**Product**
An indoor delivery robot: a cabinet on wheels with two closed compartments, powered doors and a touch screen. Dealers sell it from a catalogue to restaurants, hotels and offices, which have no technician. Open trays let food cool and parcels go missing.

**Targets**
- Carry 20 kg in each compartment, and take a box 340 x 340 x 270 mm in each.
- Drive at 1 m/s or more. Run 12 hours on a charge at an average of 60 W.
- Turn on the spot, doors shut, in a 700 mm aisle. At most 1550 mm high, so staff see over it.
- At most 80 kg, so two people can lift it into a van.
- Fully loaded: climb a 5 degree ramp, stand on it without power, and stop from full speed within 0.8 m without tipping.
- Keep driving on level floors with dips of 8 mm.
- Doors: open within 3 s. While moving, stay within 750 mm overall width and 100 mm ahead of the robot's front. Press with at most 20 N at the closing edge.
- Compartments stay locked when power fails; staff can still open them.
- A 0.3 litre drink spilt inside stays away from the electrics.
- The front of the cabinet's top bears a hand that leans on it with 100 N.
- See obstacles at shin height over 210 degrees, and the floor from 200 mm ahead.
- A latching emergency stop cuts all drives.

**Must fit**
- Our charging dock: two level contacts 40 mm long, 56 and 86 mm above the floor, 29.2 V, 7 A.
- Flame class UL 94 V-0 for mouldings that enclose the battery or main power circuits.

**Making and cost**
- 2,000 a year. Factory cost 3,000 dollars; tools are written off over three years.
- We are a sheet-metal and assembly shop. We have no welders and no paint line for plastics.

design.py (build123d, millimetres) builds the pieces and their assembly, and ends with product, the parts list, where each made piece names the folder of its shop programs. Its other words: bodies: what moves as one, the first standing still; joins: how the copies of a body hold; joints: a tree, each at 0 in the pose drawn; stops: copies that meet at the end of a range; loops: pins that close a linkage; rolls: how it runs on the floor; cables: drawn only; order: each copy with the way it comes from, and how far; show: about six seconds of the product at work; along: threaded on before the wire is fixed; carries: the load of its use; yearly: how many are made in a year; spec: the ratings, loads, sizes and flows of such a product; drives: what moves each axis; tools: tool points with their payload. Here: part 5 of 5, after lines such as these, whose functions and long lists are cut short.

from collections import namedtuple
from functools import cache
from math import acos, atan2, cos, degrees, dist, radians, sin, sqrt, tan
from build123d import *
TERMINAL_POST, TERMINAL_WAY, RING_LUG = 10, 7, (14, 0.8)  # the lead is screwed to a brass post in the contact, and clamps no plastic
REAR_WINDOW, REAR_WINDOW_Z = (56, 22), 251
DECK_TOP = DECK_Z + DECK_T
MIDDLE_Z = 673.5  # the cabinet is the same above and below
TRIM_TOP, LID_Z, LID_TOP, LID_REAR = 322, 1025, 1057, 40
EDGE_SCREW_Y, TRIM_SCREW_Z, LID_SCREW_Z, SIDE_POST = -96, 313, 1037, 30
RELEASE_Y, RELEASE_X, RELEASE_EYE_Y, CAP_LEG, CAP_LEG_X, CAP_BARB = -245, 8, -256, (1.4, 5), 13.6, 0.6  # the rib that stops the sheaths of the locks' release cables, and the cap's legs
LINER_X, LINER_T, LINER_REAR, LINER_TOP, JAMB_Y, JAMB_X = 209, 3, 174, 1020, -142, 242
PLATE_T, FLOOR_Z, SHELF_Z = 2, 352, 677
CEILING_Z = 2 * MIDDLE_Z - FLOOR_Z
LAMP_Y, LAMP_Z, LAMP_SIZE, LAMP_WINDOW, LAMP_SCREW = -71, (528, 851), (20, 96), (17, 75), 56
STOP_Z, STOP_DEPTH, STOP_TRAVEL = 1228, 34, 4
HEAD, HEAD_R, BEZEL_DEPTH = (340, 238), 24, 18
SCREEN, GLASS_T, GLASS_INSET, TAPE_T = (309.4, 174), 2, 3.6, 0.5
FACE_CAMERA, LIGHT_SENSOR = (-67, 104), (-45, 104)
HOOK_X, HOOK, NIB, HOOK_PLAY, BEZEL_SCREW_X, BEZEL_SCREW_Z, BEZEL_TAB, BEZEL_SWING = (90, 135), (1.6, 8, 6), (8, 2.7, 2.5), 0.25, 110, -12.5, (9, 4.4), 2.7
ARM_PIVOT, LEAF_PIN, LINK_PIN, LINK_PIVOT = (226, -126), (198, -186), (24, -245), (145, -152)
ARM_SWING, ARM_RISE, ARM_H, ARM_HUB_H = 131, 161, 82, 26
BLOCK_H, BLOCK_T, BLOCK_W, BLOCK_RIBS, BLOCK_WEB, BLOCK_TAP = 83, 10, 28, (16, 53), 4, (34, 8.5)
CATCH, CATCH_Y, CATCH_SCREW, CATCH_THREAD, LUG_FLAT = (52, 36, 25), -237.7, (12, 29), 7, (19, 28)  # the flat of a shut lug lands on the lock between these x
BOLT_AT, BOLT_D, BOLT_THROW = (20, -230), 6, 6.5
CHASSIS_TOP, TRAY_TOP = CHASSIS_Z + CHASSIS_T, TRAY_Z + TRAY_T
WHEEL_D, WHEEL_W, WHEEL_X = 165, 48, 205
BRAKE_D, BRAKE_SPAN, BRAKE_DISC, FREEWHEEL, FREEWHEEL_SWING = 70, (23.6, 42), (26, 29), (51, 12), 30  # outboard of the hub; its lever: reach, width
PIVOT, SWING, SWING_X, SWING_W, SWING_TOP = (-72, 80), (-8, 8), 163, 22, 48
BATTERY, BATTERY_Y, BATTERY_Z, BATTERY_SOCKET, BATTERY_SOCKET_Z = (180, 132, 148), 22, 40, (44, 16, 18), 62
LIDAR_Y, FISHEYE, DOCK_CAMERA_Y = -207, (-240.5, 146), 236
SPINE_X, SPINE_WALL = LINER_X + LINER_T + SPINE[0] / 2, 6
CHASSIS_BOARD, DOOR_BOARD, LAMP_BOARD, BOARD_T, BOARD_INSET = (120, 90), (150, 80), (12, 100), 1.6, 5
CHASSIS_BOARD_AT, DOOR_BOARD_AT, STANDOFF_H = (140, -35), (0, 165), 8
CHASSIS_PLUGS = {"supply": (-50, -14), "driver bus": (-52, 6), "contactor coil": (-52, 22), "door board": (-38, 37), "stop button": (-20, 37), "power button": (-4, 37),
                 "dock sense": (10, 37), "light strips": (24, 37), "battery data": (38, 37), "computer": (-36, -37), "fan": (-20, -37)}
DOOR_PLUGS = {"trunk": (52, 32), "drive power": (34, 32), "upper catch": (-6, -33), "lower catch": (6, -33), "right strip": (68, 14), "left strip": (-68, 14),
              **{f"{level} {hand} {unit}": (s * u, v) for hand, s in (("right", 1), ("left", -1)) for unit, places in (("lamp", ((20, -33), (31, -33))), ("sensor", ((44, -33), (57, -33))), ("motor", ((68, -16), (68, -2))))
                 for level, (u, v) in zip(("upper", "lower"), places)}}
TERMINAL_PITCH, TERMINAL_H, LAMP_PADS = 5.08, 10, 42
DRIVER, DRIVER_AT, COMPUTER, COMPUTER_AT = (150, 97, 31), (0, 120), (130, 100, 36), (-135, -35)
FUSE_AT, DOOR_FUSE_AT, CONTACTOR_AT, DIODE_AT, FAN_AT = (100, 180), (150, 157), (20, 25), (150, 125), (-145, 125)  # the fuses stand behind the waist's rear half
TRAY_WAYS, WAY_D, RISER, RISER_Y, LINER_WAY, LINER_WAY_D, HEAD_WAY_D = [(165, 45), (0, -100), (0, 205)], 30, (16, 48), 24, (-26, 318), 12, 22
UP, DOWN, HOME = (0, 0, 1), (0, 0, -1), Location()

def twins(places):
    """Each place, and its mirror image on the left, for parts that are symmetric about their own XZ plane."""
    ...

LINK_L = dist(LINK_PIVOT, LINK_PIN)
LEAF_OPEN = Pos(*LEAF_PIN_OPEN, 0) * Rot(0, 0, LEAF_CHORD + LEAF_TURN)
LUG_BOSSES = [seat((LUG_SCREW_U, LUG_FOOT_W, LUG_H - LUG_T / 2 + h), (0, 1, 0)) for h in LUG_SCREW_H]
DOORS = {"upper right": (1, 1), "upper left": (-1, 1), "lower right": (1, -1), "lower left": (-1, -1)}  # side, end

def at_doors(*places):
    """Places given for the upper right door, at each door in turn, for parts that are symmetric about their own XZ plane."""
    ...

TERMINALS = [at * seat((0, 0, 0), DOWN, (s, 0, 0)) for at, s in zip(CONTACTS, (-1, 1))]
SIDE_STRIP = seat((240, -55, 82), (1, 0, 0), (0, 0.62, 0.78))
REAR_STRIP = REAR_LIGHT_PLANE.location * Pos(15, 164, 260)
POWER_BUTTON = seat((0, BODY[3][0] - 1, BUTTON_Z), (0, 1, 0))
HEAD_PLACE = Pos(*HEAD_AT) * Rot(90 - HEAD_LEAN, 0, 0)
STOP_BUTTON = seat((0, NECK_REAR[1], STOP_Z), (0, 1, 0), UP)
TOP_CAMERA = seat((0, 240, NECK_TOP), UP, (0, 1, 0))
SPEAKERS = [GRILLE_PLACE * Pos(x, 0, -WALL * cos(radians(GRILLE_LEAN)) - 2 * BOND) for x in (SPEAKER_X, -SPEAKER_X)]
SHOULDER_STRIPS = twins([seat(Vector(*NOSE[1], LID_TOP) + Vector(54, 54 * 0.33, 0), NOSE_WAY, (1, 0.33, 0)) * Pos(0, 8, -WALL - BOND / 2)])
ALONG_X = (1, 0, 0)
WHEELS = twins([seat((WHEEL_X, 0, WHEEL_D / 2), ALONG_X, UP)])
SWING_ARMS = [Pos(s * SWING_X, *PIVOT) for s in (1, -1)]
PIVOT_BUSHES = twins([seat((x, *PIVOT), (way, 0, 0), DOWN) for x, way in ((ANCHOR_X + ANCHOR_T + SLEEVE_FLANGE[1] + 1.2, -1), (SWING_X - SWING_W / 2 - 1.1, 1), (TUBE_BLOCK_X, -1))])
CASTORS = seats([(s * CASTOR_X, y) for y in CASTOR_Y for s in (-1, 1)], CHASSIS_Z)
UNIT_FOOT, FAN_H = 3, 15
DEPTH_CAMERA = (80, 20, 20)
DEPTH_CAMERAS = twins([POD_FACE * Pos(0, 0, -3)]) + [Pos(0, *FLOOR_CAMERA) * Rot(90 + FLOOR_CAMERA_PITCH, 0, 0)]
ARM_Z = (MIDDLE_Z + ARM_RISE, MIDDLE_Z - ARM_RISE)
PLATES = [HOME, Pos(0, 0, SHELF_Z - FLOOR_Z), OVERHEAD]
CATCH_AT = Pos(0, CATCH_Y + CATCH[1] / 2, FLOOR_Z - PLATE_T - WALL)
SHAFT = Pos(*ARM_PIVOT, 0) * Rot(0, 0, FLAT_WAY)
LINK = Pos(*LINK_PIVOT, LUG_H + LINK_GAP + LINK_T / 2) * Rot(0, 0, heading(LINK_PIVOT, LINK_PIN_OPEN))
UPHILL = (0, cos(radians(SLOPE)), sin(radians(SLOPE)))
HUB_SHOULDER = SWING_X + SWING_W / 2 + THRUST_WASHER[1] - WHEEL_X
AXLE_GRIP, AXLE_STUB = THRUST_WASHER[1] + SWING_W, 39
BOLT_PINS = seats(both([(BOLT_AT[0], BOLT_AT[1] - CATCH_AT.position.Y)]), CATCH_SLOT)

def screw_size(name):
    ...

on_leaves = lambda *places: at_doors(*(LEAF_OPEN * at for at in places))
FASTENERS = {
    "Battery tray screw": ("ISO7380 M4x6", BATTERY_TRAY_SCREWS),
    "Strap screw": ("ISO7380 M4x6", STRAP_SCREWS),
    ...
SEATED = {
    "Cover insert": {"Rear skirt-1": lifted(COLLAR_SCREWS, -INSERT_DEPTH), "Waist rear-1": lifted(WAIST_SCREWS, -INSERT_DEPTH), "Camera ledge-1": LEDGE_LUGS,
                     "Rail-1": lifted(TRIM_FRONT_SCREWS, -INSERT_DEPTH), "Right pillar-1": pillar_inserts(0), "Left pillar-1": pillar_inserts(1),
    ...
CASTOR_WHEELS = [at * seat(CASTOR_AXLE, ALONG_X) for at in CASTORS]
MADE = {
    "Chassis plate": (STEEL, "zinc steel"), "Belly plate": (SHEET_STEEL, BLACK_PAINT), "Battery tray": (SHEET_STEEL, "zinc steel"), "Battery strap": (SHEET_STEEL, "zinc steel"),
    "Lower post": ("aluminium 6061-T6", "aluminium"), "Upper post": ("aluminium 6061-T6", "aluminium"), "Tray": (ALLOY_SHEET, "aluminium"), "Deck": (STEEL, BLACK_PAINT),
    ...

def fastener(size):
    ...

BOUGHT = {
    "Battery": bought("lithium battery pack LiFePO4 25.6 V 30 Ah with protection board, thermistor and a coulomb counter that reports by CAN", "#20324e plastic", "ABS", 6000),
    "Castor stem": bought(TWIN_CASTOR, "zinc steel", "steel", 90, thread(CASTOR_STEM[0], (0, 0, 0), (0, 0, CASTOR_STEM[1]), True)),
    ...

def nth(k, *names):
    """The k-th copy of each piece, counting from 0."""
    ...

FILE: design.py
def some(name, numbers):
    return [f"{name}-{k + 1}" for k in numbers]


def pair(k, *names):
    return nth(2 * k, *names) + nth(2 * k + 1, *names)


def xyz(v):
    return [round(c, 4) + 0 for c in v]


def put(copies, way=UP, travel=60):
    return {"put": [copies] if isinstance(copies, str) else copies, "from": xyz(way), "travel": travel}


def steer(copies, *moves):
    return {"put": [copies] if isinstance(copies, str) else copies, "path": [xyz(move) for move in moves]}


def drive(name, numbers=None):
    """Steps that drive these screws, those of one direction together."""
    size, places = FASTENERS[name]
    ways = {}
    for k in range(len(places)) if numbers is None else numbers:
        ways.setdefault(tuple(xyz(Plane(places[k]).z_dir)), []).append(k)
    return [put(some(name, ks), way, screw_size(size)[2] + 2) for way, ks in ways.items()]


def seat_in(host):
    """Steps that set a copy's inserts and clinch nuts, those of one direction together."""
    ways = {}
    for name, copy, at in SEATED_COPIES:
        if copy == host:
            ways.setdefault(tuple(xyz(Plane(at).z_dir)), []).append(name)
    return [put(names, way, 8) for way, names in ways.items()]


def group(name, first, *steps):
    return {"group": name, "steps": [{"put": [first] if isinstance(first, str) else first}, *steps]}


def hinge(name, on, at, axis, **more):
    return {"name": name, "type": "hinge", "on": on, "moves": name, "at": xyz(at), "axis": xyz(axis), **more}


facing = lambda at: Plane(at).z_dir
SEATED_COPIES = [(f"{name}-{k}", host, at) for name, hosts in SEATED.items() for k, (host, at) in enumerate(((host, at) for host in hosts for at in hosts[host]), 1)]
HANDS = {"right": 1, "left": -1}
CORNERS = ("front left", "front right", "rear left", "rear right")
HUB_FIXED, HUB_TURNING = ("Hub axle", "Hub stator", "Hub winding", "Hub encoder", "Hub brake"), ("Hub shell", "Hub cover", "Hub magnets", "Hub back iron", "Hub seal", "Hub brake disc", "Tyre")
LEAF_COPIES = ("Leaf A-1", "Leaf B-1", "Leaf B-2", "Leaf A-2")
# N m, rated and peak, and degrees a second. A door's bridge limits its motor to 0.22 A: the leaf's edge then pushes with 5 to 11 N, and a leaf that stalls is reversed. A hand that forces a leaf only slips the coupling.
DOOR_TORQUE, DOOR_SPEED, WHEEL_TORQUE, WHEEL_SPEED = (0.6, 0.85), 87, (5, 12), 834
bodies, joints, stops, loops, drives, joins = {"frame": []}, [], [], [], [], []
suspension, wheels, door_drives, lamps, leaves = [], [], [], [], []

for k, (hand, s) in enumerate(HANDS.items()):
    arm, wheel, bar, outward, inward = f"{hand} swing arm", f"{hand} wheel", f"Torsion bar-{k + 1}", (s, 0, 0), (-s, 0, 0)
    bodies[arm] = nth(k, "Swing arm", "Pivot tube", "Pivot circlip", "Thrust washer", "Axle washer", "Axle nut", *HUB_FIXED) + pair(k, "Hub bearing inner ring")
    bodies[wheel] = nth(k, *HUB_TURNING) + pair(k, "Hub bearing outer ring")
    bodies[f"{hand} freewheel lever"] = nth(k, "Freewheel lever")
    joints += [hinge(arm, "frame", SWING_ARMS[k].position, ALONG_X, range=list(SWING), flexes=bar), hinge(wheel, arm, WHEELS[k].position, ALONG_X)]
    # the bar twists between the pivot tube and the anchor, and is listed with the frame
    joints.append(hinge(f"{hand} freewheel lever", arm, WHEELS[k].position, ALONG_X, range=[0, FREEWHEEL_SWING], holds_by=nth(k, "Freewheel lever", "Hub brake")))
    stops += [{"joint": arm, "at": end, "between": [f"Swing arm-{k + 1}", f"Bump pad-{n + 1}"]} for end, n in zip(SWING, (k + 2, k))]
    drives.append({"joint": wheel, "by": nth(k, "Hub stator", "Hub shell"), "rated": WHEEL_TORQUE[0], "peak": WHEEL_TORQUE[1], "speed": WHEEL_SPEED, "brake": True})
    hub = nth(k, *HUB_FIXED, *HUB_TURNING, "Freewheel lever") + pair(k, "Hub bearing inner ring", "Hub bearing outer ring")
    wheels += [group(wheel, hub, *(put(nth(k, name), inward, 45) for name in ("Thrust washer", "Axle washer", "Axle nut"))), put("@" + wheel, DOWN, 140)]
    joins += [[*nth(k, "Pivot tube", "Swing arm"), "press"], [*nth(k, "Pivot circlip", "Pivot tube"), "snap"]]
    for n in (k, k + 2, k + 4):
        way = facing(PIVOT_BUSHES[n])
        suspension.append(group(f"pivot {n + 1}", nth(n, "Pivot block"), put(nth(n, "Pivot bush"), way, 20)))
        joins.append([*nth(n, "Pivot bush", "Pivot block"), "press"])  # the bush comes oversize, and is drawn as fitted
    suspension += [  # the tube and the bar line the blocks up before they are screwed tight
        group(f"{hand} suspension", nth(k, "Swing arm"), put(nth(k, "Pivot tube"), outward, 110), put(f"@pivot {k + 3}", inward, 90), put(f"@pivot {k + 5}", inward, 40), put(nth(k, "Pivot circlip"), inward, 10),
              put(bar, inward, 110), put(f"@pivot {k + 1}", inward, 45), put(nth(k, "Sleeve"), inward, 30), put(nth(k, "Anchor lever"), inward, 20), *drive("Bar set screw", [k])),
        put(f"@{hand} suspension", outward, 280), *drive("Pivot screw", [2 * n + m for n in (k, k + 2, k + 4) for m in (0, 1)]),
        group(f"adjuster {k + 1}", nth(k, "Preload screw"), put(nth(k, "Preload nut"), DOWN, 30)), put(f"@adjuster {k + 1}", UP, 30)]

for k, corner in enumerate(CORNERS):
    swivel, wheel = f"{corner} castor", f"{corner} castor wheel"
    bodies[swivel], bodies[wheel] = nth(k, "Castor fork"), nth(k, "Castor wheel")
    joints += [hinge(swivel, "frame", CASTORS[k].position, UP), hinge(wheel, swivel, CASTOR_WHEELS[k].position, ALONG_X)]
    joins.append([f"Bump pad-{k + 1}", "Chassis plate-1", "glue"])  # self-adhesive

for k, (door, (s, end)) in enumerate(DOORS.items()):
    arm, leaf, link = (f"{door} {part}" for part in ("door arm", "leaf", "link"))
    point = lambda at: at_doors(at)[k].position
    outer, inner, outward, link_end, far_end = 2 * k, 2 * k + 1, (s, 0, 0), (0, 0, end), (0, 0, -end)
    bodies["frame"] += nth(outer, "Link pin")
    bodies[arm] = nth(k, "Door arm", "Door shaft", "Shaft magnet", "Coupling hub", "Coupling drum", "Door motor shaft") + pair(k, "Shaft bearing inner ring", "Shim", "Arm set screw", "Coupling set screw", "Leaf pin")
    bodies[leaf] = [LEAF_COPIES[k]] + nth(k, "Leaf panel", "Edge lip", "Leaf bracket", "Lug") + pair(k, "Lug screw", "Leaf bush") + some("Leaf screw", range(4 * k, 4 * k + 4)) + nth(inner, "Link pin")
    bodies[link] = nth(k, "Link") + pair(k, "Link bush")
    joints += [hinge(arm, "frame", point(SHAFT), (0, 0, -s), range=[0, ARM_SWING]), hinge(leaf, arm, point(LEAF_OPEN), (0, 0, s)),
               hinge(link, "frame", point(LINK), (0, 0, -s))]
    loops.append({"between": [link, leaf], "at": xyz(point(LINK * Pos(LINK_L, 0, 0))), "axis": list(UP)})
    drives.append({"joint": arm, "by": nth(k, "Door motor", "Door motor shaft"), "rated": DOOR_TORQUE[0], "peak": DOOR_TORQUE[1], "speed": DOOR_SPEED, "brake": False})
    stops.append({"joint": arm, "at": 0, "between": nth(k, "Door arm", "Open pad")})
    joins.append([f"Open pad-{k + 1}", "Right liner-1" if s > 0 else "Left liner-1", "glue"])  # self-adhesive
    joins += [[*nth(k, "Shaft magnet", "Door shaft"), "glue"], [f"Edge lip-{k + 1}", LEAF_COPIES[k], "glue"], [f"Leaf panel-{k + 1}", LEAF_COPIES[k], "glue"], [*nth(k, "Lamp board", "Lamp lens"), "glue"]]
    for n in (outer, inner):
        joins += [[*nth(n, "Shaft bearing outer ring", "Bearing block"), "press"],
                  [f"Shaft bearing inner ring-{n + 1}", f"Door shaft-{k + 1}", "press"],  # a push fit on the h6 shaft, located by the shim
                  [f"Leaf bush-{n + 1}", f"Leaf bracket-{k + 1}", "press"], [f"Link bush-{n + 1}", f"Link-{k + 1}", "press"]]  # bushes come oversize, and are drawn as fitted
    rings = lambda n: nth(n, "Shaft bearing inner ring", "Shaft bearing outer ring")
    door_drives += [
        group(f"{door} motor block", nth(outer, "Bearing block"), put(rings(outer), far_end, 10)),
        group(f"{door} motor", nth(k, "Motor bracket"), put(nth(k, "Door motor", "Door motor shaft"), link_end, 25), *drive("Motor screw", (outer, inner))),
        group(f"{door} sensor block", nth(inner, "Bearing block"), put(rings(inner), link_end, 10), put(nth(k, "Door sensor"), far_end, 10), *drive("Sensor screw", (outer, inner))),
        group(f"{door} drive", nth(k, "Door shaft"), put(nth(k, "Shaft magnet"), far_end, 10), put(nth(k, "Door arm"), link_end, 200), *drive("Arm set screw", (outer, inner)),
              put(nth(outer, "Shim"), link_end, 30), put(nth(inner, "Shim"), far_end, 15), put(f"@{door} motor block", link_end, 30), put(f"@{door} sensor block", far_end, 20),
              put(nth(k, "Coupling hub", "Coupling drum"), link_end, 20), put(f"@{door} motor", link_end, 20), *drive("Coupling set screw", (outer, inner)), *drive("Motor bracket screw", (outer, inner))),
        put(nth(k, "Open pad"), outward, 15), put(f"@{door} drive", outward, 80)]
    lamps += [group(f"lamp {k + 1}", nth(k, "Lamp lens"), put(nth(k, "Lamp board"), outward, 15)), put(f"@lamp {k + 1}", outward, 40)]
    inside_leaf = facing(on_leaves(LUG_BOSSES[0])[k])
    leaves += [
        group(f"{door} bracket", nth(k, "Leaf bracket"), put(nth(outer, "Leaf bush"), far_end, 10), put(nth(inner, "Leaf bush"), link_end, 10)),
        group(leaf, LEAF_COPIES[k], put(nth(k, "Leaf panel"), inside_leaf, 60), put(nth(k, "Edge lip"), (0, -1, 0), 15), put(f"@{door} bracket", inside_leaf, 30), *drive("Leaf screw", range(4 * k, 4 * k + 4)),
              put(nth(k, "Lug"), inside_leaf, 20), *drive("Lug screw", (outer, inner))),
        put("@" + leaf, -inside_leaf, 80), *drive("Leaf pin", [outer]), steer(nth(inner, "Leaf pin"), (0, 0, -20 * end), (-140 * s, -160, 0)), *drive("Link pin", [inner])]

for k, (level, way) in enumerate((("lower", UP), ("upper", DOWN))):
    lock = f"{level} lock"
    bodies[lock] = nth(k, "Catch bolt")
    joints.append({**hinge(lock, "frame", (PLATES[2 * k] * CATCH_AT * BOLT_PINS[0]).position, way, range=[0, BOLT_THROW], after={f"{level} {hand} door arm": ARM_SWING for hand in HANDS}), "type": "slide"})
    drives.append({"joint": lock, "by": nth(k, "Door catch", "Catch bolt"), "rated": 2, "peak": 3, "speed": 60, "brake": False})

bodies["stop button"] = ["Stop button head-1"]  # it latches inside its unit and is freed by a twist; only the push is listed
joints.append({**hinge("stop button", "frame", STOP_BUTTON.position, -facing(STOP_BUTTON), range=[0, STOP_TRAVEL], holds_by=["Stop button head-1", "Stop button-1"]), "type": "slide"})


def door_link(k):
    """Steps that hang a door's link on its rail."""
    end = list(DOORS.values())[k][1]
    return [group(f"link {k + 1}", nth(k, "Link"), put(pair(k, "Link bush"), (0, 0, -end), 10)), put(f"@link {k + 1}", (0, 0, end), 20), *drive("Link pin", [2 * k])]


BACK, AHEAD, LEFT = (0, 1, 0), (0, -1, 0), (-1, 0, 0)
REAR_LIGHT_WAYS = [facing(at) for at in twins([REAR_STRIP])]
TRAY_UNITS = ["Lidar-1", "Wheel driver-1", "Computer-1", "Fuse block-1", "Door fuse-1", "Contactor-1", "Charge diode-1", "Fan-1"]
order = [
    {"put": ["Chassis plate-1"]},
    *seat_in("Chassis plate-1"), put("Chassis grommet-1", UP, 15), put(some("Bump pad", (0, 1)), UP, 20), put(some("Bump pad", (2, 3)), DOWN, 20), *suspension,
    *(put(nth(k, "Castor stem", "Castor fork", "Castor wheel"), DOWN, 30) for k in range(4)), put(some("Belly post", range(6)), DOWN, 20), *drive("Belly screw", range(6, 12)),
    put("Battery strap-1", UP, 90), *drive("Strap screw"), put("Fisheye camera-1", AHEAD, 20), *drive("Fisheye screw"),
    group("rear skirt", "Rear skirt-1", *seat_in("Rear skirt-1"),
          *(step for k, (hand, s) in enumerate(HANDS.items()) for step in (
              put(f"{hand.title()} side lens-1", (s, 0, 0), 30), put(nth(k, "Short light strip"), (-s, 0, 0), 20),
              put(f"{hand.title()} rear lens-1", REAR_LIGHT_WAYS[k], 30), put(nth(k, "Long light strip"), -REAR_LIGHT_WAYS[k], 20))),
          put(some("Charging contact", (0, 1)), BACK, 20), put(some("Terminal post", (0, 1)), facing(TERMINALS[0]), 15), put("Contact carrier-1", facing(TERMINALS[0]), 20), *drive("Contact screw"),
          put(some("Ring lug", (0, 1)), facing(TERMINALS[0]), 15), *drive("Terminal screw")),
    put("@rear skirt", UP, 200), *drive("Tower screw", range(4)),
    group("front skirt", "Front skirt-1", put("Bumper-1", AHEAD, 150)),
    steer("@front skirt", (0, -6, 0), (0, 0, 200)), *drive("Tower screw", range(4, 8)), put("Front pane-1", AHEAD, 20),
    put(some("Lower post", range(6)), UP, 120), put("Collar-1", UP, 40), *drive("Collar screw"),
    group("electronics", "Tray-1", put(some("Standoff", range(4)), DOWN, 15), *seat_in("Tray-1"), put(some("Tray grommet", range(4)), UP, 12), put(TRAY_UNITS, UP, 50), *drive("Unit screw"), *drive("Fan screw"),
          put("Chassis board-1", UP, 20), *drive("Board screw", range(4)), put("Docking camera-1", BACK, 20), *drive("Dock camera screw")),
    put("@electronics", UP, 60), *drive("Collar top screw"),
    group("waist rear", "Waist rear-1", *seat_in("Waist rear-1"), put("Rear pane-1", BACK, 15)), put("@waist rear", BACK, 160),
    group("waist front", "Waist front-1", put("Slot hood-1", AHEAD, 40)), put("@waist front", UP, 100), *drive("Waist screw"),
    *(group(f"camera {k + 1}", bracket, put(nth(k, "Depth camera"), facing(DEPTH_CAMERAS[k]), 20), *drive("Depth camera screw", (2 * k, 2 * k + 1)))
      for k, bracket in enumerate(("Side camera bracket-1", "Side camera bracket-2", "Centre camera bracket-1"))),
    group("deck", "Deck-1", put(some("Deck grommet", (0, 1)) + some("Spine post", (0, 1)), UP, 20), *drive("Spine screw"), *(put(f"@camera {k + 1}", DOWN, 20) for k in range(3)), *drive("Camera bracket screw"),
          put(some("Upper post", range(6)), DOWN, 20), *drive("Post top screw")),
    put("@deck", UP, 100), *drive("Post bolt"), *drive("Deck screw"), *drive("Tub pin"), group("ledge", "Camera ledge-1", *seat_in("Camera ledge-1")), put("@ledge", AHEAD, 140), *drive("Ledge screw"),
    *wheels, group("battery", "Battery tray-1", put("Battery-1", UP, 70)), put("@battery", DOWN, 170), *drive("Battery tray screw"), put("Belly plate-1", DOWN, 40), *drive("Belly screw", range(6)),
    put("Right liner-1", LEFT, 60), put("Left liner-1", ALONG_X, 60), *drive("Liner screw"), *drive("Liner foot screw"),
    *(step for k, s in enumerate(HANDS.values()) for step in (put(nth(k, "Liner grommet"), (-s, 0, 0), 12), put(some("Side post", (k, k + 2)), (s, 0, 0), 15))),
    *drive("Side post screw"), put(some("Edge trim", (0, 1)), UP, 15),
    put(some("Cross member", (0, 1)), BACK, 120), *drive("Cross screw"),
    *lamps, *drive("Lamp screw"), *door_drives, *drive("Block screw"),
    *(group(f"rail-{k + 1}", nth(k, "Rail"), *seat_in(f"Rail-{k + 1}"), put(nth(k, "Rail pad"), AHEAD, 10)) for k in (0, 1)),
    group("floor", "Floor plate-1", *seat_in("Floor plate-1"), put("@rail-1", AHEAD, 130), *drive("Rim screw", range(6)), put(nth(0, "Door catch", "Catch bolt"), DOWN, 30), *drive("Catch screw", (0, 1)), *door_link(2), *door_link(3)),
    group("shelf", "Shelf-1", *seat_in("Shelf-1"), put("Shelf rim-1", AHEAD, 130), *drive("Rim screw", range(6, 12)), put("Shelf pad-1", AHEAD, 10)),
    group("ceiling", "Ceiling-1", *seat_in("Ceiling-1"), put(some("Standoff", range(4, 8)), DOWN, 15), put("Door board-1", UP, 20), *drive("Board screw", range(4, 8)),
          put("@rail-2", AHEAD, 130), *drive("Rim screw", range(12, 18)), put(some("Lid post", range(6)), UP, 20), *drive("Lid screw", range(6)),
          put(nth(1, "Door catch", "Catch bolt"), UP, 30), *drive("Catch screw", (2, 3)), *door_link(0), *door_link(1)),
    *(put("@" + plate, AHEAD, 420) for plate in ("floor", "shelf", "ceiling")), put(some("Plate shim", range(4)), UP, 25), put(some("Plate shim", (4, 5)), DOWN, 25), *drive("Shelf screw"),
    *(step for hand, s in HANDS.items() for skin in [f"{hand.title()} skin-1"] for step in (group(f"{hand} skin", skin, *seat_in(skin)), steer(f"@{hand} skin", (7 * s, 7, 0), (0, 38, 0), (50 * s, 0, 0)))), *drive("Skin screw"),
    put("Tub-1", BACK, 330),
    group("inner wall", "Inner wall-1", *seat_in("Inner wall-1"), put("Service plate-1", AHEAD, 15), *drive("Service screw")), steer("@inner wall", (0, 0, 135), (0, 150, 0)), *drive("Inner wall screw"),
    put(some("Liner seal", (0, 1)), BACK, 30), put("Shelf kerb-1", UP, 20), *({"put": [seal], "in_place": "poured"} for seal in ("Floor seal-1", "Shelf seal-1")),
    group("arch", "Arch-1", *seat_in("Arch-1"), put("Power button-1", BACK, 30), put("Power button nut-1", AHEAD, 30)),
    *(step for hand, s in HANDS.items() for pillar in [f"{hand.title()} pillar-1"] for step in (group(f"{hand} pillar", pillar, *seat_in(pillar)), put(f"@{hand} pillar", (s, 0, 0), 60))),
    *drive("Pillar screw"), put("@arch", UPHILL, 130), *drive("Arch screw"),
    put("Trim-1", AHEAD, 260), put("Lid-1", UP, 50), *drive("Trim screw"), *drive("Edge screw"), *drive("Lid screw", (6, 7)), put("Release cap-1", AHEAD, 30),
    *leaves,
    group("shoulder", "Shoulder-1", put(["Right shoulder lens-1", "Left shoulder lens-1", "Grille-1"], AHEAD, 20), put(some("Short light strip", (2, 3)) + some("Speaker", (0, 1)), BACK, 15)),
    put("Neck bracket-1", UP, 30), *drive("Bracket bolt"), put("@shoulder", UP, 260), *drive("Shoulder screw"),
    group("neck", "Right neck half-1", put("Left neck half-1", LEFT, 40), put("Top camera-1", UP, 30), put("Top camera nut-1", DOWN, 20),
          put(["Stop button-1", "Stop button head-1"], BACK, 40), put("Stop button nut-1", AHEAD, 40)), put("@neck", UP, 200), *drive("Neck screw"),
    group("head back", "Head back-1", *seat_in("Head back-1")), put("@head back", facing(HEAD_PLACE), 80), put(some("Head spacer", range(4)), facing(HEAD_PLACE), 10), *drive("Head bolt"), put("Head grommet-1", facing(HEAD_PLACE), 15),
    group("bezel", "Bezel-1", put(["Face camera-1", "Microphone array-1"], -facing(HEAD_PLACE), 25), put("Glass tape-1", facing(HEAD_PLACE), 10), put(["Touch glass-1", "Display-1"], facing(HEAD_PLACE), 30)),
    {**steer("@bezel", Plane(HEAD_PLACE).y_dir * (NIB[2] + 0.5), facing(HEAD_PLACE) * 40), "turn": {"at": xyz((HEAD_PLACE * Pos(0, HEAD[1] / 2, -BEZEL_DEPTH)).position), "axis": list(LEFT), "angle": BEZEL_SWING}},
    *drive("Bezel screw"), put("Back panel-1", BACK, 170), *drive("Panel screw"),
]

GLUED = {"Front skirt-1": ["Front pane-1", "Bumper-1"], "Rear skirt-1": ["Right side lens-1", "Left side lens-1", "Right rear lens-1", "Left rear lens-1"],
         "Right side lens-1": ["Short light strip-1"], "Left side lens-1": ["Short light strip-2"], "Right rear lens-1": ["Long light strip-1"], "Left rear lens-1": ["Long light strip-2"],
         "Waist rear-1": ["Rear pane-1"], "Waist front-1": ["Slot hood-1"], "Bezel-1": ["Glass tape-1", "Face camera-1", "Microphone array-1"], "Glass tape-1": ["Touch glass-1"],
         "Shoulder-1": ["Right shoulder lens-1", "Left shoulder lens-1", "Grille-1", "Speaker-1", "Speaker-2"],
         "Right shoulder lens-1": ["Short light strip-3"], "Left shoulder lens-1": ["Short light strip-4"], "Right liner-1": ["Edge trim-1", "Liner seal-1"], "Left liner-1": ["Edge trim-2", "Liner seal-2"],
         "Right neck half-1": ["Left neck half-1"], "Floor plate-1": ["Floor seal-1"], "Shelf-1": ["Shelf seal-1", "Shelf kerb-1"], "Rail-1": ["Rail pad-1"], "Rail-2": ["Rail pad-2"], "Shelf rim-1": ["Shelf pad-1"]}
joins += [[part, base, "glue"] for base, parts in GLUED.items() for part in parts] + [[f"Standoff-{k + 1}", "Tray-1" if k < 4 else "Ceiling-1", "press"] for k in range(8)]  # clinched
joins += [[copy, host, "press"] for copy, host, _ in SEATED_COPIES]  # the knurled inserts are melted in, and the nuts are clinched
joins.append(["Release cap-1", "Lid-1", "snap"])


def cable(d, colour, *corners, start="frame"):
    """A cable along straight runs, with a bend of more than three diameters' radius at each corner."""
    points = [Vector(c) for c in corners]
    ways = [(q - p).normalized() for p, q in zip(points, points[1:])]
    run = [(points[0], ways[0])]
    for p, come, go in zip(points[1:], ways, ways[1:]):
        reach = 3.3 * d * tan(radians(come.get_angle(go)) / 2)
        run += [(p - come * reach, come), (p + go * reach, go)]
    run.append((points[-1], ways[-1]))
    return {"d": d, "finish": f"{colour} rubber", "through": [["frame" if k else start, xyz(p), xyz(way)] for k, (p, way) in enumerate(run)]}


def leads(*corners):
    """A red and a black wire side by side."""
    return [cable(1.6, colour, *(Vector(c) + Vector(s, s, s) * 0.55 for c in corners)) for colour, s in (("red", 1), ("black", -1))]


def plug(name, z, shift=0):
    """Up from a socket of the chassis board or the door board to the height z."""
    (x, y), (u, v), top = (CHASSIS_BOARD_AT, CHASSIS_PLUGS[name], TRAY_TOP) if name in CHASSIS_PLUGS else (DOOR_BOARD_AT, DOOR_PLUGS[name], CEILING_Z + PLATE_T)
    return [(x + u, y + v + shift, top + STANDOFF_H + BOARD_T + TERMINAL_H * (name == "supply")), (x + u, y + v + shift, z)]


def into(at, depth, run=14):
    """The last run of a cable, into the back of a unit."""
    return [tuple((at * Pos(0, 0, -depth - more)).position) for more in (run, 0)]


def along(at, half, run=14):
    """The last run of a cable, into one end of a light strip."""
    return [tuple((at * Pos(x, 0, -0.8)).position) for x in (half + run * half / abs(half), half)]


def past_brake(at):
    """The last runs of a side light's leads, round the room that the wheel's brake takes when it rises."""
    x = at.position.X * 0.99
    return [(x, -24, 152), (x, -46, 126), *along(at, 20, 4)]


def riser(s, y):
    """From under the deck up a side wall, and over the liner onto the ceiling."""
    return [(s * 188, y, 264), (s * SPINE_X, y, 264), (s * SPINE_X, y, LID_Z + 12), (s * 180, y, LID_Z + 12), (s * 140, y, LID_Z - 12), (s * 105, 70, LID_Z - 12)]


def dropper(name, s, x, y, z):
    """From the door board over a liner, and down its outside to the height z."""
    return [*plug(name, LID_Z - 5), (s * 178, y, LID_Z - 5), (s * 198, y, LID_Z + 3), (s * x, y, LID_Z + 3), (s * x, y, z)]


# Supply rails
#   VDOCK 29.2 V, 7 A: charging contacts > charge diode > fuse block (15 A fuse) > battery. It needs no power from the robot, so a flat pack charges, and the contacts are dead off the dock; a lead tells the chassis board their voltage
#   VBAT 25.6 V: battery > fuse block > contactor (30 A fuse) and chassis board (5 A fuse)
#   VDRIVE 25.6 V, 30 A: contactor > wheel driver (2 x 15 A, and 2 x 0.3 A for the brakes) and, through the door fuse (3 A), the door board's bridges (4 x 0.22 A) and locks (2 x 0.08 A)
#   VAUX 25.6 V, 2.5 A: main switch on the chassis board > computer (1.5 A with all that it feeds), the contactor's coil, and the door board's 12 V and 3.3 V
#     The power button closes the main switch and the controller holds it; a long press lets it go, and then nothing draws on the pack
#   12 V: chassis board, 0.4 A > fan and skirt lights; door board, 0.3 A > lamps and shoulder lights; computer, 0.7 A > display
#   5 V, 2.4 A: computer's USB ports > lidar, cameras and microphones;  3.3 V, 0.1 A: on each board > controller, CAN, angle sensors; on the chassis board a tilt sensor, which with the map holds the robot to 0.5 m/s at ramps
# Hub motors with their brakes, Hall sensors and encoders: wheel driver, one cable each. Door motors, angle sensors, locks and lamps: door board. Speakers: the computer's amplifier.
# The battery counts its own charge, and reports it with its cells' voltages and temperature on the CAN bus, through the chassis board's battery socket.
# The stop button's first contact lies in the contactor's coil, and cuts all drives, the locks' coils and the brakes' coils; its second tells the chassis board.
# Without power the brakes hold with 2 x 5 N m: 121 N, against 93 N for the laden robot on 5 degrees. To push it, staff free them from the screen, or by the two freewheel levers.
# On each board, sockets of one series and pin count have one pin-out, so a lead fits only where it does no harm:
#   chassis board: XH2 fan and lights (12 V), XH3 wheel driver and battery data (CAN), XH4 computer and door board, PH2 power button, PH3 dock sense, PH4 stop button, VH2 contactor's coil
#   door board: XH2 lamps and lights (12 V), XH3 angle sensors, XH4 chassis board, PH2 motors, PH3 locks, VH2 VDRIVE
# Plugs, most ring lugs, service loops and the ties that hold the cables to posts and spines are left out
POWER_Z, COMPUTER_Z = TRAY_TOP + 14, TRAY_TOP + 18
COMPUTER_FRONT, COMPUTER_REAR = (COMPUTER_AT[1] + s * COMPUTER[1] / 2 for s in (-1, 1))
DRIVER_FRONT, DRIVER_REAR = (DRIVER_AT[1] + s * DRIVER[1] / 2 for s in (-1, 1))
SOCKET, FUSE_TOP, DIODE_TOP, REAR_WAY = (BATTERY_Y + (BATTERY[1] + BATTERY_SOCKET[1]) / 2, BATTERY_SOCKET_Z), TRAY_TOP + 22, TRAY_TOP + 26, TRAY_WAYS[2][1]
SIDE_STRIPS, REAR_STRIPS = twins([SIDE_STRIP]), twins([REAR_STRIP])
CONTACT_LUGS = [[tuple((at * Pos(RING_LUG[0] + u, 0, TERMINAL_POST + 2 + w)).position) for u, w in ((0, 0), (14, 0), (14, 24))] for at in TERMINALS]
DISPLAY_BACK, CATCH_FOOT = GLASS_T + 6, CATCH_AT.position.Z - CATCH[2]
cables = [
    cable(4, "red", (8, *SOCKET), (8, REAR_WAY - 5, SOCKET[1]), (8, REAR_WAY - 5, 222), (40, FUSE_AT[1], 222), (FUSE_AT[0] - 18, FUSE_AT[1], 222)),  # battery to fuse
    cable(4, "black", (-8, *SOCKET), (-8, REAR_WAY - 5, SOCKET[1]), (-8, REAR_WAY - 5, 222), (-8, DRIVER_REAR, 222)),  # battery to the common return
    cable(3, "grey", (16, *SOCKET), (16, 160, SOCKET[1]), (0, REAR_WAY - 5, 84), (0, REAR_WAY - 5, 252), (150, 76, 252), *plug("battery data", 252)[::-1]),  # the battery's data

    cable(4, "red", *((FUSE_AT[0] - 10, FUSE_AT[1], z) for z in (FUSE_TOP, 270)), *((CONTACTOR_AT[0] - 8, CONTACTOR_AT[1], z) for z in (270, TRAY_TOP + 40))),  # fuse to contactor
    cable(4, "red", (CONTACTOR_AT[0], CONTACTOR_AT[1] + 18, POWER_Z), (CONTACTOR_AT[0], DRIVER_FRONT, POWER_Z)),  # contactor to wheel driver
    cable(2.5, "red", *plug("supply", 256, -TERMINAL_PITCH / 2), (*FUSE_AT, 256), (*FUSE_AT, FUSE_TOP)),  # fuse to chassis board
    cable(2.5, "black", *plug("supply", 238, TERMINAL_PITCH / 2), (58, 25, 238), (58, 50, POWER_Z), (58, DRIVER_FRONT, POWER_Z)),  # its return
    cable(3, "red", *CONTACT_LUGS[0], (4, REAR_WAY + 6, CONTACT_LUGS[0][2][2]), (4, REAR_WAY + 6, 244), (40, 176, 244), *((DIODE_AT[0] - 8, DIODE_AT[1], z) for z in (244, DIODE_TOP))),  # upper contact to charge diode
    cable(3, "black", *CONTACT_LUGS[1], (-4, REAR_WAY + 6, CONTACT_LUGS[1][2][2]), (-4, REAR_WAY + 6, 230), (-4, DRIVER_REAR, 226)),  # lower contact to the return
    cable(3, "red", *((DIODE_AT[0] + 8, DIODE_AT[1], z) for z in (DIODE_TOP, 250)), *((FUSE_AT[0] + 10, FUSE_AT[1], z) for z in (250, FUSE_TOP))),  # charge diode to fuse
    cable(2.5, "grey", *plug("contactor coil", 242), (62, CONTACTOR_AT[1], 232), (CONTACTOR_AT[0] + 18, CONTACTOR_AT[1], 232)),
    cable(2.5, "grey", *plug("dock sense", 244), (DIODE_AT[0], DIODE_AT[1] - 10, 244), (DIODE_AT[0], DIODE_AT[1] - 10, DIODE_TOP)),
    cable(3, "grey", *plug("driver bus", 248), (50, 25, 248), (50, 52, 224), (50, DRIVER_FRONT, 224)),
    cable(4, "grey", *plug("computer", 238), (10, -72, 238), (-40, -72, COMPUTER_Z), (COMPUTER_AT[0] + COMPUTER[0] / 2 - 10, -72, COMPUTER_Z)),
    *leads(*plug("fan", 270), (FAN_AT[0] + 29.2, FAN_AT[1] - 14, 270), (FAN_AT[0] + 29.2, FAN_AT[1] - 14, TRAY_TOP + FAN_H)),
    cable(3, "black", (-92, COMPUTER_FRONT, 214), (-92, -160, 214), (0, -160, 214), (0, LIDAR_Y + 28, 214)),  # lidar
    cable(3, "black", (-86, COMPUTER_FRONT, COMPUTER_Z), (-86, -100, COMPUTER_Z), (*TRAY_WAYS[1], COMPUTER_Z), (*TRAY_WAYS[1], 158), (0, -180, 158), (30, -210, FISHEYE[1]), (30, FISHEYE[0] - 4, FISHEYE[1]), (14, FISHEYE[0] - 4, FISHEYE[1])),
    cable(3, "black", (-90, COMPUTER_REAR, COMPUTER_Z), (-90, 35, COMPUTER_Z), (-90, 65, REAR_WINDOW_Z), (-80, 215, REAR_WINDOW_Z), (-40, DOCK_CAMERA_Y + 4, REAR_WINDOW_Z), (-14, DOCK_CAMERA_Y + 4, REAR_WINDOW_Z)),
    *(cable(3, "black", (x, COMPUTER_FRONT, COMPUTER_Z + 6), (x, y, COMPUTER_Z + 6), *by, *into(at, DEPTH_CAMERA[2], 20))
      for at, x, y, by in zip(DEPTH_CAMERAS, (-104, -125, -110), (-150, -120, -165), ([(70, -160, 245)], [], [(-30, -175, 256)]))),
    *leads(*plug("light strips", 234), (172, 52, 234), (172, 52, 184), (205, 64, 178), (238, 44, 162), *past_brake(SIDE_STRIPS[0])),
    *(wire for s, side, rear in zip((1, -1), SIDE_STRIPS, REAR_STRIPS) for wire in leads(*past_brake(side)[::-1], (s * 238, 60, 150), (s * 219, 132, 160), *along(rear, -35))),
    *leads(*into(REAR_STRIPS[0] * Pos(10, 0, 0), 1.5, 16)[::-1], (75, 207, 164), (50, 228, 164), (-50, 228, 164), (-75, 207, 164), *into(REAR_STRIPS[1] * Pos(10, 0, 0), 1.5, 16)),
    cable(5, "grey", *plug("door board", 264), *riser(1, 8), (95, 150, LID_Z + 5), *plug("trunk", LID_Z + 5)[::-1]),
    cable(3.5, "red", *((CONTACTOR_AT[0] + 8, CONTACTOR_AT[1], z) for z in (TRAY_TOP + 40, 262)), *((DOOR_FUSE_AT[0] - 10, DOOR_FUSE_AT[1], z) for z in (262, FUSE_TOP))),  # contactor to door fuse
    cable(3.5, "red", *((DOOR_FUSE_AT[0] + 10, DOOR_FUSE_AT[1], z) for z in (FUSE_TOP, 270)), (DOOR_FUSE_AT[0] + 10, 16, 270), *riser(1, 16), (85, 150, LID_Z), *plug("drive power", LID_Z + 12)[::-1]),  # door fuse to the bridges and locks
    cable(4, "yellow", *plug("stop button", 264), *riser(1, 23), (90, 130, LID_Z + 5), (0, 190, 1090), *into(STOP_BUTTON, STOP_DEPTH, 20)),
    cable(2.5, "grey", *plug("power button", 264), *riser(1, 29), (100, 130, LID_Z + 5), (10, 225, 1090), *into(POWER_BUTTON, 24, 20)),
    cable(6, "black", (-170, COMPUTER_REAR, COMPUTER_Z), (-170, 54, COMPUTER_Z), (-170, 54, 264), (-170, 12, 264), *riser(-1, 12)[1:], (-85, 130, LID_Z + 8), (0, 173, 1090), *into(HEAD_PLACE * Pos(0, 30, 0), DISPLAY_BACK, 89)),
    *leads((-130, COMPUTER_REAR, COMPUTER_Z), (-130, 34, COMPUTER_Z), (-130, 34, 264), *riser(-1, 22), (-90, 122, LID_Z), (-60, 122, 1085), *into(SPEAKERS[1], 5.5, 24)),
    cable(3, "black", (-115, COMPUTER_REAR, COMPUTER_Z), (-115, 34, COMPUTER_Z), (-115, 34, 264), *riser(-1, 29), (-95, 130, LID_Z + 5), (-18, 192, 1090), (-18, 192, 1274), *into(TOP_CAMERA, 22, 16)),
    *leads(*into(SPEAKERS[1] * Pos(5, 0, 0), 5.5)[::-1], *into(SPEAKERS[0], 5.5)),
    *(cable(3, "black", *into(HEAD_PLACE * Pos(x, 70, 0), DISPLAY_BACK, 20)[::-1], *into(HEAD_PLACE * Pos(x, y, 0), depth, 28 - depth)) for x, y, depth in ((*FACE_CAMERA, 12), (30, HEAD[1] / 2 - 6, 16))),
    cable(2.5, "grey", *plug("upper catch", LID_Z - 5), (0, -150, LID_Z - 5), (0, -175, CEILING_Z + 10), (0, CATCH_Y + CATCH[1], CEILING_Z + 10)),
    cable(2.5, "grey", *dropper("lower catch", 1, 224, *LINER_WAY), (100, *LINER_WAY), (0, -170, FLOOR_Z - 10), (0, CATCH_Y + CATCH[1], FLOOR_Z - 10)),
    # The locks' release cables: a steel wire from each leg of the cap, and from the lid's rib on in a lined sheath
    *(cable(1, "grey", (s * (CAP_LEG_X - CAP_LEG[0] / 2), RELEASE_EYE_Y, LID_SCREW_Z), (s * RELEASE_X, RELEASE_Y - 4, LID_SCREW_Z), (s * RELEASE_X, RELEASE_Y + 1, LID_SCREW_Z)) for s in (1, -1)),
    cable(3, "black", *((RELEASE_X, y, LID_SCREW_Z) for y in (RELEASE_Y + 1, BOLT_AT[1])), (RELEASE_X, BOLT_AT[1], 2 * MIDDLE_Z - CATCH_FOOT)),
    cable(3, "black", *((-RELEASE_X, y, z) for y, z in ((RELEASE_Y + 1, LID_SCREW_Z), (-205, LID_SCREW_Z), (-182, LID_Z - 10), (-140, LID_Z - 10))),
          *((x, LINER_WAY[0], z) for x, z in ((-170, LID_Z - 10), (-195, LID_Z + 7), (-223, LID_Z + 7), (-223, LINER_WAY[1]), (-100, LINER_WAY[1]))),
          *((-RELEASE_X, y, z) for y, z in ((-180, DECK_TOP + 12), (BOLT_AT[1], DECK_TOP + 12), (BOLT_AT[1], CATCH_FOOT)))),
]
for k, (hand, s) in enumerate(HANDS.items()):
    axle_end, z = WHEEL_X + HUB_SHOULDER - AXLE_STUB, WHEEL_D / 2
    cables += [cable(5, "black", (s * axle_end, 0, z), (s * 118, 0, z), (s * 118, 36, z), (s * 160, 42, z), (s * 160, 42, 224), (s * 160, DRIVER_FRONT + 9, 224), (s * (DRIVER[0] / 2 - 10), DRIVER_FRONT + 9, 224), start=f"{hand} swing arm"),
               *leads(*plug(f"{hand} strip", LID_Z - 5), (s * 158, 54, LID_Z - 5), *into(SHOULDER_STRIPS[k], 1.5, 22))]
for k, (door, (s, end)) in enumerate(DOORS.items()):
    y, h = -28 - 4 * (end + 1), lambda rise: MIDDLE_Z + end * (ARM_RISE + rise)
    motor_z, sensor_z, lamp_z = h(LID_Z + 3 - ARM_Z[0]), h(-BLOCK_H - BLOCK_T - 4.5), LAMP_Z[end > 0] + LAMP_PADS
    cables += [cable(2.5, "grey", *dropper(f"{door} motor", s, 227, y, motor_z)[:-1 if end > 0 else None], (s * ARM_PIVOT[0], ARM_PIVOT[1] + 11, motor_z)),
               cable(2.5, "grey", *dropper(f"{door} sensor", s, 232, y, sensor_z), (s * ARM_PIVOT[0], ARM_PIVOT[1] + BLOCK_TAP[0] + 6, sensor_z)),
               cable(2, "grey", *dropper(f"{door} lamp", s, 237, y, lamp_z), (s * 237, LAMP_Y, lamp_z), (s * (LINER_X + LINER_T + 2.5 + BOARD_T), LAMP_Y, lamp_z))]

doors = lambda angle: {f"{door} door arm": angle for door in DOORS}
locks = lambda throw: {f"{level} lock": throw for level in ("lower", "upper")}
product = {
    "name": "Cabinet delivery robot with four powered door leaves",
    "yearly": 2000,
    "pieces": {**{name: {"folder": name.lower().replace(" ", "_"), "material": material, "finish": finish} for name, (material, finish) in MADE.items()},
               **BOUGHT, **{name: fastener(size) for name, (size, _) in FASTENERS.items()}},
    "bodies": bodies, "joins": joins, "joints": joints, "stops": stops, "loops": loops, "drives": drives,
    "rolls": {"along": list(AHEAD), "wheels": [[f"{hand} wheel", f"Tyre-{k + 1}"] for k, hand in enumerate(HANDS)] + [[f"{corner} castor wheel", f"Castor wheel-{k + 1}"] for k, corner in enumerate(CORNERS)]},
    "tools": [{"on": plate, "at": [0, 0, z], "payload_kg": 20} for plate, z in (("Floor plate-1", FLOOR_Z), ("Shelf-1", SHELF_Z))],
    "carries": [{"on": [shelf], "newtons": 200} for shelf in ("Floor plate-1", "Shelf-1")],
    "cables": cables,
    "order": order,
    "show": [{"move": doors(ARM_SWING), "seconds": 2}, {"move": locks(BOLT_THROW), "seconds": 0.2}, {"move": {"roll": 900}, "seconds": 2}, {"light": True, "seconds": 0.5},
             {"move": locks(0), "seconds": 0.2}, {"move": doors(0), "seconds": 2}],
    "spec": {"grams": 69000, "size": [None, None, 1375], "volts": 25.6, "watts": 60, "run_hours": 12,
             "loads": [{"on": "Lid-1", "newtons": 100, "way": list(DOWN), "at": [0, -240, LID_TOP]}]},  # a hand that leans on the lid
}
